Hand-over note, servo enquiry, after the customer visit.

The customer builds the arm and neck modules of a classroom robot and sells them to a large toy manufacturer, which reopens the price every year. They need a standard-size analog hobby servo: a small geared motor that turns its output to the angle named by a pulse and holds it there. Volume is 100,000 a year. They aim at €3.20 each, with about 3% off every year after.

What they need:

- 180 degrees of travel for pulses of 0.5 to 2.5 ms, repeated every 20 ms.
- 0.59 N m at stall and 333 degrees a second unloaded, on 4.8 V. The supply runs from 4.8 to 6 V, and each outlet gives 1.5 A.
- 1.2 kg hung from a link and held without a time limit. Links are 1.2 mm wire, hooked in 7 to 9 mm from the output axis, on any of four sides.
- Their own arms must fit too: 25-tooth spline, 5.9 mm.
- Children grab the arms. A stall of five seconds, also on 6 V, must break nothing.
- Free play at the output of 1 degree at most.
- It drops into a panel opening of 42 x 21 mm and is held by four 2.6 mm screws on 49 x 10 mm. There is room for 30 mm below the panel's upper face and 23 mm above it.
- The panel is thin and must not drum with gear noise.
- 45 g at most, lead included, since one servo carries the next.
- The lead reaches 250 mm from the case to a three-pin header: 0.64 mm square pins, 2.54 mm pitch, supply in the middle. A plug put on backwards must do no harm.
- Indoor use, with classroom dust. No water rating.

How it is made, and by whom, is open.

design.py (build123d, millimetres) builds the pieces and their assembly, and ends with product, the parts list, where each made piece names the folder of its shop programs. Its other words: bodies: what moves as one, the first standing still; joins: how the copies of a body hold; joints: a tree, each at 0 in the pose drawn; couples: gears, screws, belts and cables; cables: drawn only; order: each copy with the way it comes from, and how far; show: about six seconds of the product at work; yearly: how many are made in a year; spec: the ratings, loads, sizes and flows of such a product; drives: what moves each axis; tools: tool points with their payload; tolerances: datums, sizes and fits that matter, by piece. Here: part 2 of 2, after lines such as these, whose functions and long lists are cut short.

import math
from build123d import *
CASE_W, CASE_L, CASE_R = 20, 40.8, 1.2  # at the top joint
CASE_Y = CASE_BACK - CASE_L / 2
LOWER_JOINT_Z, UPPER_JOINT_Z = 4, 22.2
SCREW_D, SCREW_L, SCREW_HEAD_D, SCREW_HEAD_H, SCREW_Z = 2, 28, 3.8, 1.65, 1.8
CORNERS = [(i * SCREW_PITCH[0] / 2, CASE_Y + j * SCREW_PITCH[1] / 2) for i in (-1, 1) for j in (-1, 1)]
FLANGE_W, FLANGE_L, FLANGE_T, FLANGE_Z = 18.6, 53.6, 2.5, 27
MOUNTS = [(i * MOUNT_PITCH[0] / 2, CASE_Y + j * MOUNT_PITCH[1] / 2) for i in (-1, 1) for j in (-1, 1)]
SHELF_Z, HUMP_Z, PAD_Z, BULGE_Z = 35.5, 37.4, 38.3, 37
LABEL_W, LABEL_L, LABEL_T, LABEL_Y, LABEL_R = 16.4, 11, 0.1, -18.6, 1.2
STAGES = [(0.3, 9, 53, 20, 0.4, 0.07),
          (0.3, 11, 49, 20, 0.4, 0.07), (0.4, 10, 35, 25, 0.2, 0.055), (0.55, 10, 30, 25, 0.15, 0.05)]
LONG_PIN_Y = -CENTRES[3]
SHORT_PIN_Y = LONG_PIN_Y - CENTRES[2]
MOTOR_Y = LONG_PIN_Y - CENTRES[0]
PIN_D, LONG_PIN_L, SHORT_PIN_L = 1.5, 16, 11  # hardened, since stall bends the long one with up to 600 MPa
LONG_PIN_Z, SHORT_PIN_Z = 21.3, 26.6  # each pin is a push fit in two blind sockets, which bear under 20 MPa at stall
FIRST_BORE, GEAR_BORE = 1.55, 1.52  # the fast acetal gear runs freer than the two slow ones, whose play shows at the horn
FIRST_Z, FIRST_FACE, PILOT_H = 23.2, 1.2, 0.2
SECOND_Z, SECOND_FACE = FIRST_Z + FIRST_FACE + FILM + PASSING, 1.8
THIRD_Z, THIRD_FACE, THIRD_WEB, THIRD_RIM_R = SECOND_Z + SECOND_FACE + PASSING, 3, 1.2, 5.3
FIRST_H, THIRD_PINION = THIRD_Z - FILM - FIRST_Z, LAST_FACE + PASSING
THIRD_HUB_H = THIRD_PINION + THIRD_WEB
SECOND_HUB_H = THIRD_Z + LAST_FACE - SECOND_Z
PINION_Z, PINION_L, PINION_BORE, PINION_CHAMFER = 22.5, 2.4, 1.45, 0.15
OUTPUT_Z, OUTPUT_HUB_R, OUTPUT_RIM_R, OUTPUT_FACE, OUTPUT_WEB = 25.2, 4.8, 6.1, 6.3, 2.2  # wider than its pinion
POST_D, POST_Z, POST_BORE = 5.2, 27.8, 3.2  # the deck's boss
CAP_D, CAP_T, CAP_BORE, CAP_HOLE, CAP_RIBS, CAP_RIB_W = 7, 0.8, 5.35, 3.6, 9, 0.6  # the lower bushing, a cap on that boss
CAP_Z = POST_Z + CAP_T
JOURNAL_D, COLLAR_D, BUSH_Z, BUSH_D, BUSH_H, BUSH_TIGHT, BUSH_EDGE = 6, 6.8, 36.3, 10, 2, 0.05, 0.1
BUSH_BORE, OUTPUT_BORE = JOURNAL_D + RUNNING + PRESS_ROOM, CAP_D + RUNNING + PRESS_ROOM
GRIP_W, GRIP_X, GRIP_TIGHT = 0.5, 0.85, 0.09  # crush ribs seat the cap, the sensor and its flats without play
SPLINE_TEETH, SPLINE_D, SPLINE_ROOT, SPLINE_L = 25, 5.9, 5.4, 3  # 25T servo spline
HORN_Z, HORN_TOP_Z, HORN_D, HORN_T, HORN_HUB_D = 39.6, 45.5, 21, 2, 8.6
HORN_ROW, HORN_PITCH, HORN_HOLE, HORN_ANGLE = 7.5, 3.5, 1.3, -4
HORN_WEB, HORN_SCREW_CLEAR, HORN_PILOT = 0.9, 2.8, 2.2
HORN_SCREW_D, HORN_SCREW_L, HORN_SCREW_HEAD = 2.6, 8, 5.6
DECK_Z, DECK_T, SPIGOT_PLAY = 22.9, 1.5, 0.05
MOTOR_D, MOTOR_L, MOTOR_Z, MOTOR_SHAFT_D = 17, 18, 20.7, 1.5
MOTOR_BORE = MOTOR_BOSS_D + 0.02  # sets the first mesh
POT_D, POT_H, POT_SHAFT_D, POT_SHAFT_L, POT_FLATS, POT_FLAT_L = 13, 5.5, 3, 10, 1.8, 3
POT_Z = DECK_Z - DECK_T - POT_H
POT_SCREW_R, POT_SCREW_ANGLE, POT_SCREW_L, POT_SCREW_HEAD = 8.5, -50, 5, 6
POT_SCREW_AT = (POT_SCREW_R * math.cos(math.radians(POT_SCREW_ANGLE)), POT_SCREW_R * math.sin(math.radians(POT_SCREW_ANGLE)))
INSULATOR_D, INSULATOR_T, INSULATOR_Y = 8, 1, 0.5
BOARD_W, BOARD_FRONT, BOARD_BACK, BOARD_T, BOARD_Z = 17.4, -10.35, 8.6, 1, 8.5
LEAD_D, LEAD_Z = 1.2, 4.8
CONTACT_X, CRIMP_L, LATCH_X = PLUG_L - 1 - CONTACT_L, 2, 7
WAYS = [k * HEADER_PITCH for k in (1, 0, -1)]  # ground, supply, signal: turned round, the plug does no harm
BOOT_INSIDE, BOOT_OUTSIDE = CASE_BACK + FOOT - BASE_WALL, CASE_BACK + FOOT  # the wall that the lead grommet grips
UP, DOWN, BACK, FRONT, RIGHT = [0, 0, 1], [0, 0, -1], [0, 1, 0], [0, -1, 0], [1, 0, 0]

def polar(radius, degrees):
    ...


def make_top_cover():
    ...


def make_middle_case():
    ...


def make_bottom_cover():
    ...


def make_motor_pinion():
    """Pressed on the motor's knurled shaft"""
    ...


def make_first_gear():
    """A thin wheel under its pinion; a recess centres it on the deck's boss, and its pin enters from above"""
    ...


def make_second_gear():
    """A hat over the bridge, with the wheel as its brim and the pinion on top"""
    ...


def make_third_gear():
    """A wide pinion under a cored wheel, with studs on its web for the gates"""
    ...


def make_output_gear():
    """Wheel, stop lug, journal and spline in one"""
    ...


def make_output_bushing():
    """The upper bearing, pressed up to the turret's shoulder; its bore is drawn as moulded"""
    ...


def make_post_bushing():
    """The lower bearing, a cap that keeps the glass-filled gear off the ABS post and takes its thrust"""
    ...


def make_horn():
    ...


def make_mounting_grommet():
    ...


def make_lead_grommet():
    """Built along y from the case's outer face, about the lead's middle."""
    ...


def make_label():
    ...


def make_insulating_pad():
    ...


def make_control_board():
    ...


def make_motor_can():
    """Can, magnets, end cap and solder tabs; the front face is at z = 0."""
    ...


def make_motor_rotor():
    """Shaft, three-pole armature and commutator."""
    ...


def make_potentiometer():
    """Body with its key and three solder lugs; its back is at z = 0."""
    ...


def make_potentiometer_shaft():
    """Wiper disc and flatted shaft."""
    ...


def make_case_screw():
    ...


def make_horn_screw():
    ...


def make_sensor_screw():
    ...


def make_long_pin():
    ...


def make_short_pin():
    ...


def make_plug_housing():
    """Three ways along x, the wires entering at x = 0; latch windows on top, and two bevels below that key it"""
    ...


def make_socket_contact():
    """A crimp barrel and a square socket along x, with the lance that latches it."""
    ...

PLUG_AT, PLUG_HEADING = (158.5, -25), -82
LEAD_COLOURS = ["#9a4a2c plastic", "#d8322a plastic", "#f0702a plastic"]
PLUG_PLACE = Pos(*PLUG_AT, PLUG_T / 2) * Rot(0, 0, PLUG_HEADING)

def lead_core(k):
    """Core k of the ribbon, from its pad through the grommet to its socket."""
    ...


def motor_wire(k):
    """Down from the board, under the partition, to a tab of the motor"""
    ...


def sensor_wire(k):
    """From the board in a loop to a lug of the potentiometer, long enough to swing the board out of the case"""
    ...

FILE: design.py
if __name__ == "__main__":
    case_screw, mounting_grommet = make_case_screw(), make_mounting_grommet()
    socket_contact = make_socket_contact()
    assembly = Compound(children=[
        Location((0, 0, 0)) * make_middle_case(),  # Middle case-1
        Location((0, 0, 0)) * make_top_cover(),  # Top cover-1
        Location((0, 0, 0)) * make_bottom_cover(),  # Bottom cover-1
        Location((0, MOTOR_Y, MOTOR_Z)) * make_motor_can(),  # Motor can-1
        Location((0, MOTOR_Y, MOTOR_Z)) * make_motor_rotor(),  # Motor rotor-1
        Location((0, MOTOR_Y, PINION_Z)) * make_motor_pinion(),  # Motor pinion-1
        Location((0, LONG_PIN_Y, LONG_PIN_Z)) * make_long_pin(),  # Long pin-1
        Location((0, SHORT_PIN_Y, SHORT_PIN_Z)) * make_short_pin(),  # Short pin-1
        Location((0, LONG_PIN_Y, FIRST_Z)) * make_first_gear(),  # First gear-1
        Location((0, SHORT_PIN_Y, SECOND_Z)) * make_second_gear(),  # Second gear-1
        Location((0, LONG_PIN_Y, THIRD_Z)) * make_third_gear(),  # Third gear-1
        Location((0, 0, OUTPUT_Z)) * make_post_bushing(),  # Post bushing-1
        Location((0, 0, OUTPUT_Z)) * make_output_gear(),  # Output gear-1
        Location((0, 0, BUSH_Z)) * make_output_bushing(),  # Output bushing-1
        Location((0, 0, HORN_Z), (0, 0, HORN_ANGLE)) * make_horn(),  # Horn-1
        Location((0, 0, HORN_Z + SPLINE_L + HORN_WEB)) * make_horn_screw(),  # Horn screw-1
        Location((0, 0, POT_Z)) * make_potentiometer(),  # Potentiometer-1
        Location((0, 0, POT_Z)) * make_potentiometer_shaft(),  # Potentiometer shaft-1
        Location((*POT_SCREW_AT, POT_Z), (180, 0, 0)) * make_sensor_screw(),  # Sensor screw-1
        Location((0, INSULATOR_Y, POT_Z - INSULATOR_T)) * make_insulating_pad(),  # Insulating pad-1
        Location((0, 0, BOARD_Z)) * make_control_board(),  # Control board-1
        Location((0, BOOT_OUTSIDE, LEAD_Z)) * make_lead_grommet(),  # Lead grommet-1
        Location((0, LABEL_Y, PAD_Z)) * make_label(),  # Label-1
        *[Location((x, y, SCREW_Z), (180, 0, 0)) * case_screw for x, y in CORNERS],  # Case screw
        *[Location((x, y, FLANGE_Z + FLANGE_T / 2)) * mounting_grommet for x, y in MOUNTS],  # Mounting grommet
        PLUG_PLACE * make_plug_housing(),  # Plug housing-1
        *[PLUG_PLACE * Pos(CONTACT_X, y, 0) * socket_contact for y in WAYS],  # Socket contact
    ])

BLACK, NATURAL = "#252527 plastic", "#ece9df plastic"
MOTOR = "brushed DC motor 17 x 18, 4.8 V, 15300 rpm, stall 2.88 mN m at 1.07 A, knurled 1.5 mm shaft"
POTENTIOMETER = "rotary potentiometer 13 mm, 5 kOhm linear, 220 degrees, 3 mm shaft with flats 1.80 to 1.83"
PIN_FIT, SEAT_ZONE = [-0.05, 0.015], 0.115
STEPS = [-wheel / pinion for _, pinion, wheel, *_ in STAGES]


def hinge(name, moves, y, z, **more):
    return {"name": name, "type": "hinge", "on": "case", "moves": moves, "at": [0, y, z], "axis": UP, **more}


product = {
    "name": "Standard analog servo",
    "yearly": 100000,
    "pieces": {
        "Top cover": {"folder": "top_cover", "material": "ABS", "finish": BLACK},
        "Middle case": {"folder": "middle_case", "material": "ABS", "finish": BLACK},
        "Bottom cover": {"folder": "bottom_cover", "material": "ABS", "finish": BLACK},
        "Motor pinion": {"folder": "motor_pinion", "material": "brass C360", "finish": "brass"},
        "First gear": {"folder": "first_gear", "material": "acetal (POM)", "finish": "white plastic"},
        "Second gear": {"folder": "second_gear", "material": "PA6-GF30", "finish": NATURAL},
        "Third gear": {"folder": "third_gear", "material": "PBT-GF30", "finish": "white plastic"},
        "Output gear": {"folder": "output_gear", "material": "PA6-GF30", "finish": NATURAL},
        "Output bushing": {"folder": "output_bushing", "material": "acetal (POM)", "finish": "white plastic"},
        "Post bushing": {"folder": "post_bushing", "material": "acetal (POM)", "finish": "white plastic"},
        "Horn": {"folder": "horn", "material": "PA6", "finish": "#303032 plastic"},
        "Mounting grommet": {"folder": "mounting_grommet", "material": "rubber NBR", "finish": "black rubber"},
        "Lead grommet": {"folder": "lead_grommet", "material": "rubber NBR", "finish": "black rubber"},
        "Label": {"folder": "label", "material": "PET", "finish": "#1482c8 plastic"},
        "Insulating pad": {"folder": "insulating_pad", "material": "foam", "finish": "dark grey plastic"},
        "Control board": {"folder": "control_board", "material": "FR4", "finish": "green plastic"},
        "Motor can": {"bought": MOTOR, "material": "steel", "finish": "zinc steel", "grams": 11.5},
        "Motor rotor": {"bought": MOTOR, "material": "steel", "finish": "steel", "grams": 4.5},
        "Potentiometer": {"bought": POTENTIOMETER, "material": "PBT-GF30", "finish": "#2e5d3c plastic", "grams": 1.6},
        "Potentiometer shaft": {"bought": POTENTIOMETER, "material": "brass", "finish": "brass", "grams": 0.9},
        "Long pin": {"bought": "hardened and ground dowel pin 1.5 h6 x 16, 60 HRC", "material": "bearing steel 100Cr6", "finish": "steel", "grams": 0.22},
        "Short pin": {"bought": "hardened and ground dowel pin 1.5 h6 x 11, 60 HRC", "material": "bearing steel 100Cr6", "finish": "steel", "grams": 0.15},
        "Case screw": {"bought": "TAPPING 2x28"},
        "Horn screw": {"bought": "washer-head thread-forming screw 2.6 x 8", "material": "steel", "finish": "blackened steel", "grams": 0.45,
                       "threads": [{"male": True, "d": HORN_SCREW_D, "pitch": -1, "from": [0, 0, 0], "to": [0, 0, -HORN_SCREW_L]}]},
        "Sensor screw": {"bought": "washer-head thread-forming screw 2 x 5", "material": "steel", "finish": "zinc steel", "grams": 0.25,
                         "threads": [{"male": True, "d": SCREW_D, "pitch": -0.8, "from": [0, 0, 0], "to": [0, 0, -POT_SCREW_L]}]},
        "Plug housing": {"bought": "JR three-way servo plug housing, keyed, 2.54 mm pitch", "material": "PA6", "finish": "black plastic", "grams": 0.2},
        "Socket contact": {"bought": "crimp socket terminal for 0.64 mm pins, 3 A", "material": "brass", "finish": "tin", "grams": 0.08},
    },
    "bodies": {
        "case": ["Middle case-1"],
        "output": ["Output gear-1", "Horn-1", "Horn screw-1", "Potentiometer shaft-1"],
        "third gear": ["Third gear-1"],
        "second gear": ["Second gear-1"],
        "first gear": ["First gear-1"],
        "rotor": ["Motor rotor-1", "Motor pinion-1"],
    },
    "joins": [
        ["Motor pinion-1", "Motor rotor-1", "press"],  # on the shaft's knurl, which is drawn plain
        ["Post bushing-1", "Middle case-1", "press"],  # on its crush ribs
        ["Potentiometer-1", "Middle case-1", "press"],  # on the ring's crush ribs
        ["Output bushing-1", "Top cover-1", "press"],
        ["Horn-1", "Output gear-1", "press"],  # on the spline
        ["Motor can-1", "Middle case-1", "glue"],
        ["Label-1", "Top cover-1", "glue"],  # self-adhesive
        ["Insulating pad-1", "Potentiometer-1", "glue"],  # self-adhesive
        *[[f"Socket contact-{k}", "Plug housing-1", "snap"] for k in (1, 2, 3)],
    ],
    "joints": [
        hinge("output", "output", 0, BUSH_Z + BUSH_H / 2, range=[-90, 90]),  # as commanded; the lug meets its stops 10 degrees further on
        hinge("third gear", "third gear", LONG_PIN_Y, THIRD_Z + THIRD_HUB_H / 2),
        hinge("second gear", "second gear", SHORT_PIN_Y, SECOND_Z + SECOND_HUB_H),
        hinge("first gear", "first gear", LONG_PIN_Y, FIRST_Z + FIRST_H / 2),
        hinge("rotor", "rotor", MOTOR_Y, MOTOR_Z),
    ],
    "couples": [
        {"follows": "third gear", "drive": "output", "ratio": STEPS[3], "between": ["Third gear-1", "Output gear-1"]},
        {"follows": "second gear", "drive": "third gear", "ratio": STEPS[2], "between": ["Second gear-1", "Third gear-1"]},
        {"follows": "first gear", "drive": "second gear", "ratio": STEPS[1], "between": ["First gear-1", "Second gear-1"]},
        {"follows": "rotor", "drive": "first gear", "ratio": STEPS[0], "between": ["Motor pinion-1", "First gear-1"]},
    ],
    # At stall on 4.8 V, lead, bridge and limiter leave the motor 4.5 V: 2.88 x 4.5 / 4.8 = 2.7 mN m, and
    # 2.7 mN m x 275 x 0.8 = 0.59 N m, a third of it for long. With 4.8 V at the motor, 15300 rpm / 275 = 333 degrees a second
    "drives": [{"joint": "output", "by": ["Motor can-1", "Motor rotor-1"], "rated": 0.19, "peak": 0.59, "speed": 333, "brake": False}],
    # At a hole of the horn the payload takes 0.09 N m, half the lasting torque. On a 50 mm arm it stalls the motor, which bears
    # that for seconds only: after five, the board's limiter cuts the current to a third. There is no clutch
    "tools": [{"on": "Horn-1", "at": [*polar(HORN_ROW, HORN_ANGLE), HORN_TOP_Z], "payload_kg": 1.2}],
    # Rails: +5V, 4.8 to 6 V from the receiver by the red and brown cores (26 AWG), 10 mA idle and 1 A at stall, limited to 1.1 A;
    #        +2V5, 1 mA from the amplifier's own regulator, for the potentiometer and the pulse stretcher.
    # Command: the orange core brings the pulse to the amplifier's input, which keeps the command within 90 degrees either way.
    # Cutting the supply stops the servo.
    # Motor: two 26 AWG wires from a bridge of four MOSFETs, 4 A or more. Potentiometer: three 30 AWG wires to the amplifier.
    # The lead is one ribbon, drawn as its three cores; they are crimped in the sockets, and all other wire ends are soldered
    "cables": [
        *[{"d": LEAD_D, "finish": colour, "through": lead_core(k)} for k, colour in enumerate(LEAD_COLOURS)],
        *[{"d": 1, "finish": colour, "through": motor_wire(k)} for k, colour in enumerate(("red plastic", "black plastic"))],
        *[{"d": 0.8, "finish": colour, "through": sensor_wire(k)} for k, colour in enumerate(("red plastic", "yellow plastic", "green plastic"))],
    ],
    # The gears go in with the deck up. The case is then turned once, on to its top cover, and the rest is laid in from the open end.
    # Between these steps: teeth, pins and bushings are greased; the lead is threaded through its grommet and soldered to the board
    # before either goes in; the potentiometer is wired with the board swung out, the motor with the board in place; then, under a
    # 1.5 ms pulse, the board's trimmer is turned until the output stands midway between its stops
    "order": [
        {"put": ["Middle case-1"]},
        {"put": ["Post bushing-1"], "from": UP, "travel": 10},
        {"put": ["First gear-1"], "path": [[0, 0, PILOT_H], [22, 0, 0]]},
        {"put": ["Long pin-1", "Short pin-1"], "from": UP, "travel": 15},
        {"put": ["Second gear-1"], "from": UP, "travel": 15},
        {"put": ["Output gear-1"], "from": UP, "travel": 15},
        {"put": ["Third gear-1"], "from": UP, "travel": 18},
        {"group": "cover", "steps": [{"put": ["Top cover-1"]}, {"put": ["Output bushing-1"], "from": DOWN, "travel": 18}]},
        {"put": ["@cover"], "from": UP, "travel": 24},
        {"put": ["Potentiometer-1", "Potentiometer shaft-1"], "from": DOWN, "travel": 35},
        {"put": ["Sensor screw-1"], "from": DOWN, "travel": 25},
        {"put": ["Insulating pad-1"], "from": DOWN, "travel": 20},
        {"group": "motor", "steps": [{"put": ["Motor can-1", "Motor rotor-1"]}, {"put": ["Motor pinion-1"], "from": UP, "travel": 6}]},
        {"put": ["@motor"], "from": DOWN, "travel": 28},
        {"put": ["Control board-1"], "from": DOWN, "travel": 12},
        {"put": ["Lead grommet-1"], "from": DOWN, "travel": 8},
        {"put": ["Bottom cover-1"], "from": DOWN, "travel": 12},
        {"put": [f"Case screw-{k}" for k in (1, 2, 3, 4)], "from": DOWN, "travel": 32},
        {"put": ["Label-1"], "from": UP, "travel": 8},
        {"put": ["Mounting grommet-1", "Mounting grommet-3"], "from": FRONT, "travel": 8},
        {"put": ["Mounting grommet-2", "Mounting grommet-4"], "from": BACK, "travel": 8},
        {"put": ["Horn-1"], "from": UP, "travel": 8},
        {"put": ["Horn screw-1"], "from": UP, "travel": 14},
        {"put": [f"Socket contact-{k}" for k in (1, 2, 3)], "from": UP, "travel": 5},
        {"put": ["Plug housing-1"], "from": [*polar(1, PLUG_HEADING), 0], "travel": 15},
    ],
    # Every mesh has one gear on the long pin, so its socket is the datum: each centre distance then holds within 0.06.
    # Every running fit stays free, also with the bushings pressed; the moulds' steel is cut in to these bands at their first trial
    "tolerances": {
        "Middle case": {"datums": [[6, -5, DECK_Z], [PIN_D / 2, LONG_PIN_Y, LONG_PIN_Z + 1]], "features": [
            {"at": [PIN_D / 2, LONG_PIN_Y, LONG_PIN_Z + 1], "size": PIN_FIT},
            {"at": [PIN_D / 2, SHORT_PIN_Y, SHORT_PIN_Z + 1], "size": PIN_FIT, "position": SEAT_ZONE},
            {"at": [MOTOR_BORE / 2, MOTOR_Y, MOTOR_Z + 1], "size": [-0.04, 0.035], "position": SEAT_ZONE},
            {"at": [POST_D / 2, 0, POST_Z - 1], "size": [-0.04, 0.04], "position": SEAT_ZONE}]},
        "Top cover": {"datums": [[CASE_W / 2 - 0.5, CASE_Y, UPPER_JOINT_Z], [PIN_D / 2, LONG_PIN_Y, BUSH_Z]], "features": [
            {"at": [PIN_D / 2, LONG_PIN_Y, BUSH_Z], "size": PIN_FIT},
            {"at": [PIN_D / 2, SHORT_PIN_Y, BUSH_Z + 0.5], "size": PIN_FIT, "position": SEAT_ZONE},
            {"at": [BUSH_D / 2, 0, BUSH_Z + 1], "size": [-0.05, 0.045], "position": SEAT_ZONE}]},
        "First gear": {"features": [{"at": [FIRST_BORE / 2, 0, FIRST_H / 2], "size": [-0.03, 0.035]}]},
        "Second gear": {"features": [{"at": [GEAR_BORE / 2, 0, SECOND_HUB_H], "size": [0, 0.07]}]},
        "Third gear": {"features": [{"at": [GEAR_BORE / 2, 0, THIRD_HUB_H / 2], "size": [0, 0.07]}]},
        "Output gear": {"features": [
            {"at": [JOURNAL_D / 2, 0, BUSH_Z + 1 - OUTPUT_Z], "size": [-0.06, 0.02]},
            {"at": [OUTPUT_BORE / 2, 0, CAP_T + 1], "size": [-0.02, 0.065]},
            *[{"at": [GRIP_X, k * (POT_FLATS - GRIP_TIGHT) / 2, CAP_Z + 2 - OUTPUT_Z], "place": 0.042} for k in (-1, 1)]]},
        "Post bushing": {"features": [{"at": [CAP_D / 2, 0, CAP_T + 1], "size": [-0.075, 0.01]}]},
        "Output bushing": {"features": [
            {"at": [(BUSH_D + BUSH_TIGHT) / 2, 0, BUSH_H / 2], "size": [-0.035, 0.06]},
            {"at": [BUSH_BORE / 2, 0, BUSH_H / 2], "size": [-0.02, 0.06]}]},
    },
    "show": [
        {"move": {"output": 90}, "seconds": 1.2},
        {"move": {"output": -90}, "seconds": 2},
        {"move": {"output": -30}, "seconds": 0.8},
        {"move": {"output": 45}, "seconds": 1},
        {"move": {"output": 0}, "seconds": 1},
    ],
    "spec": {"grams": 40, "volts": 4.8, "watts": 4.8, "loads": [{"joint": "output", "newton_metres": 0.59}]},
}
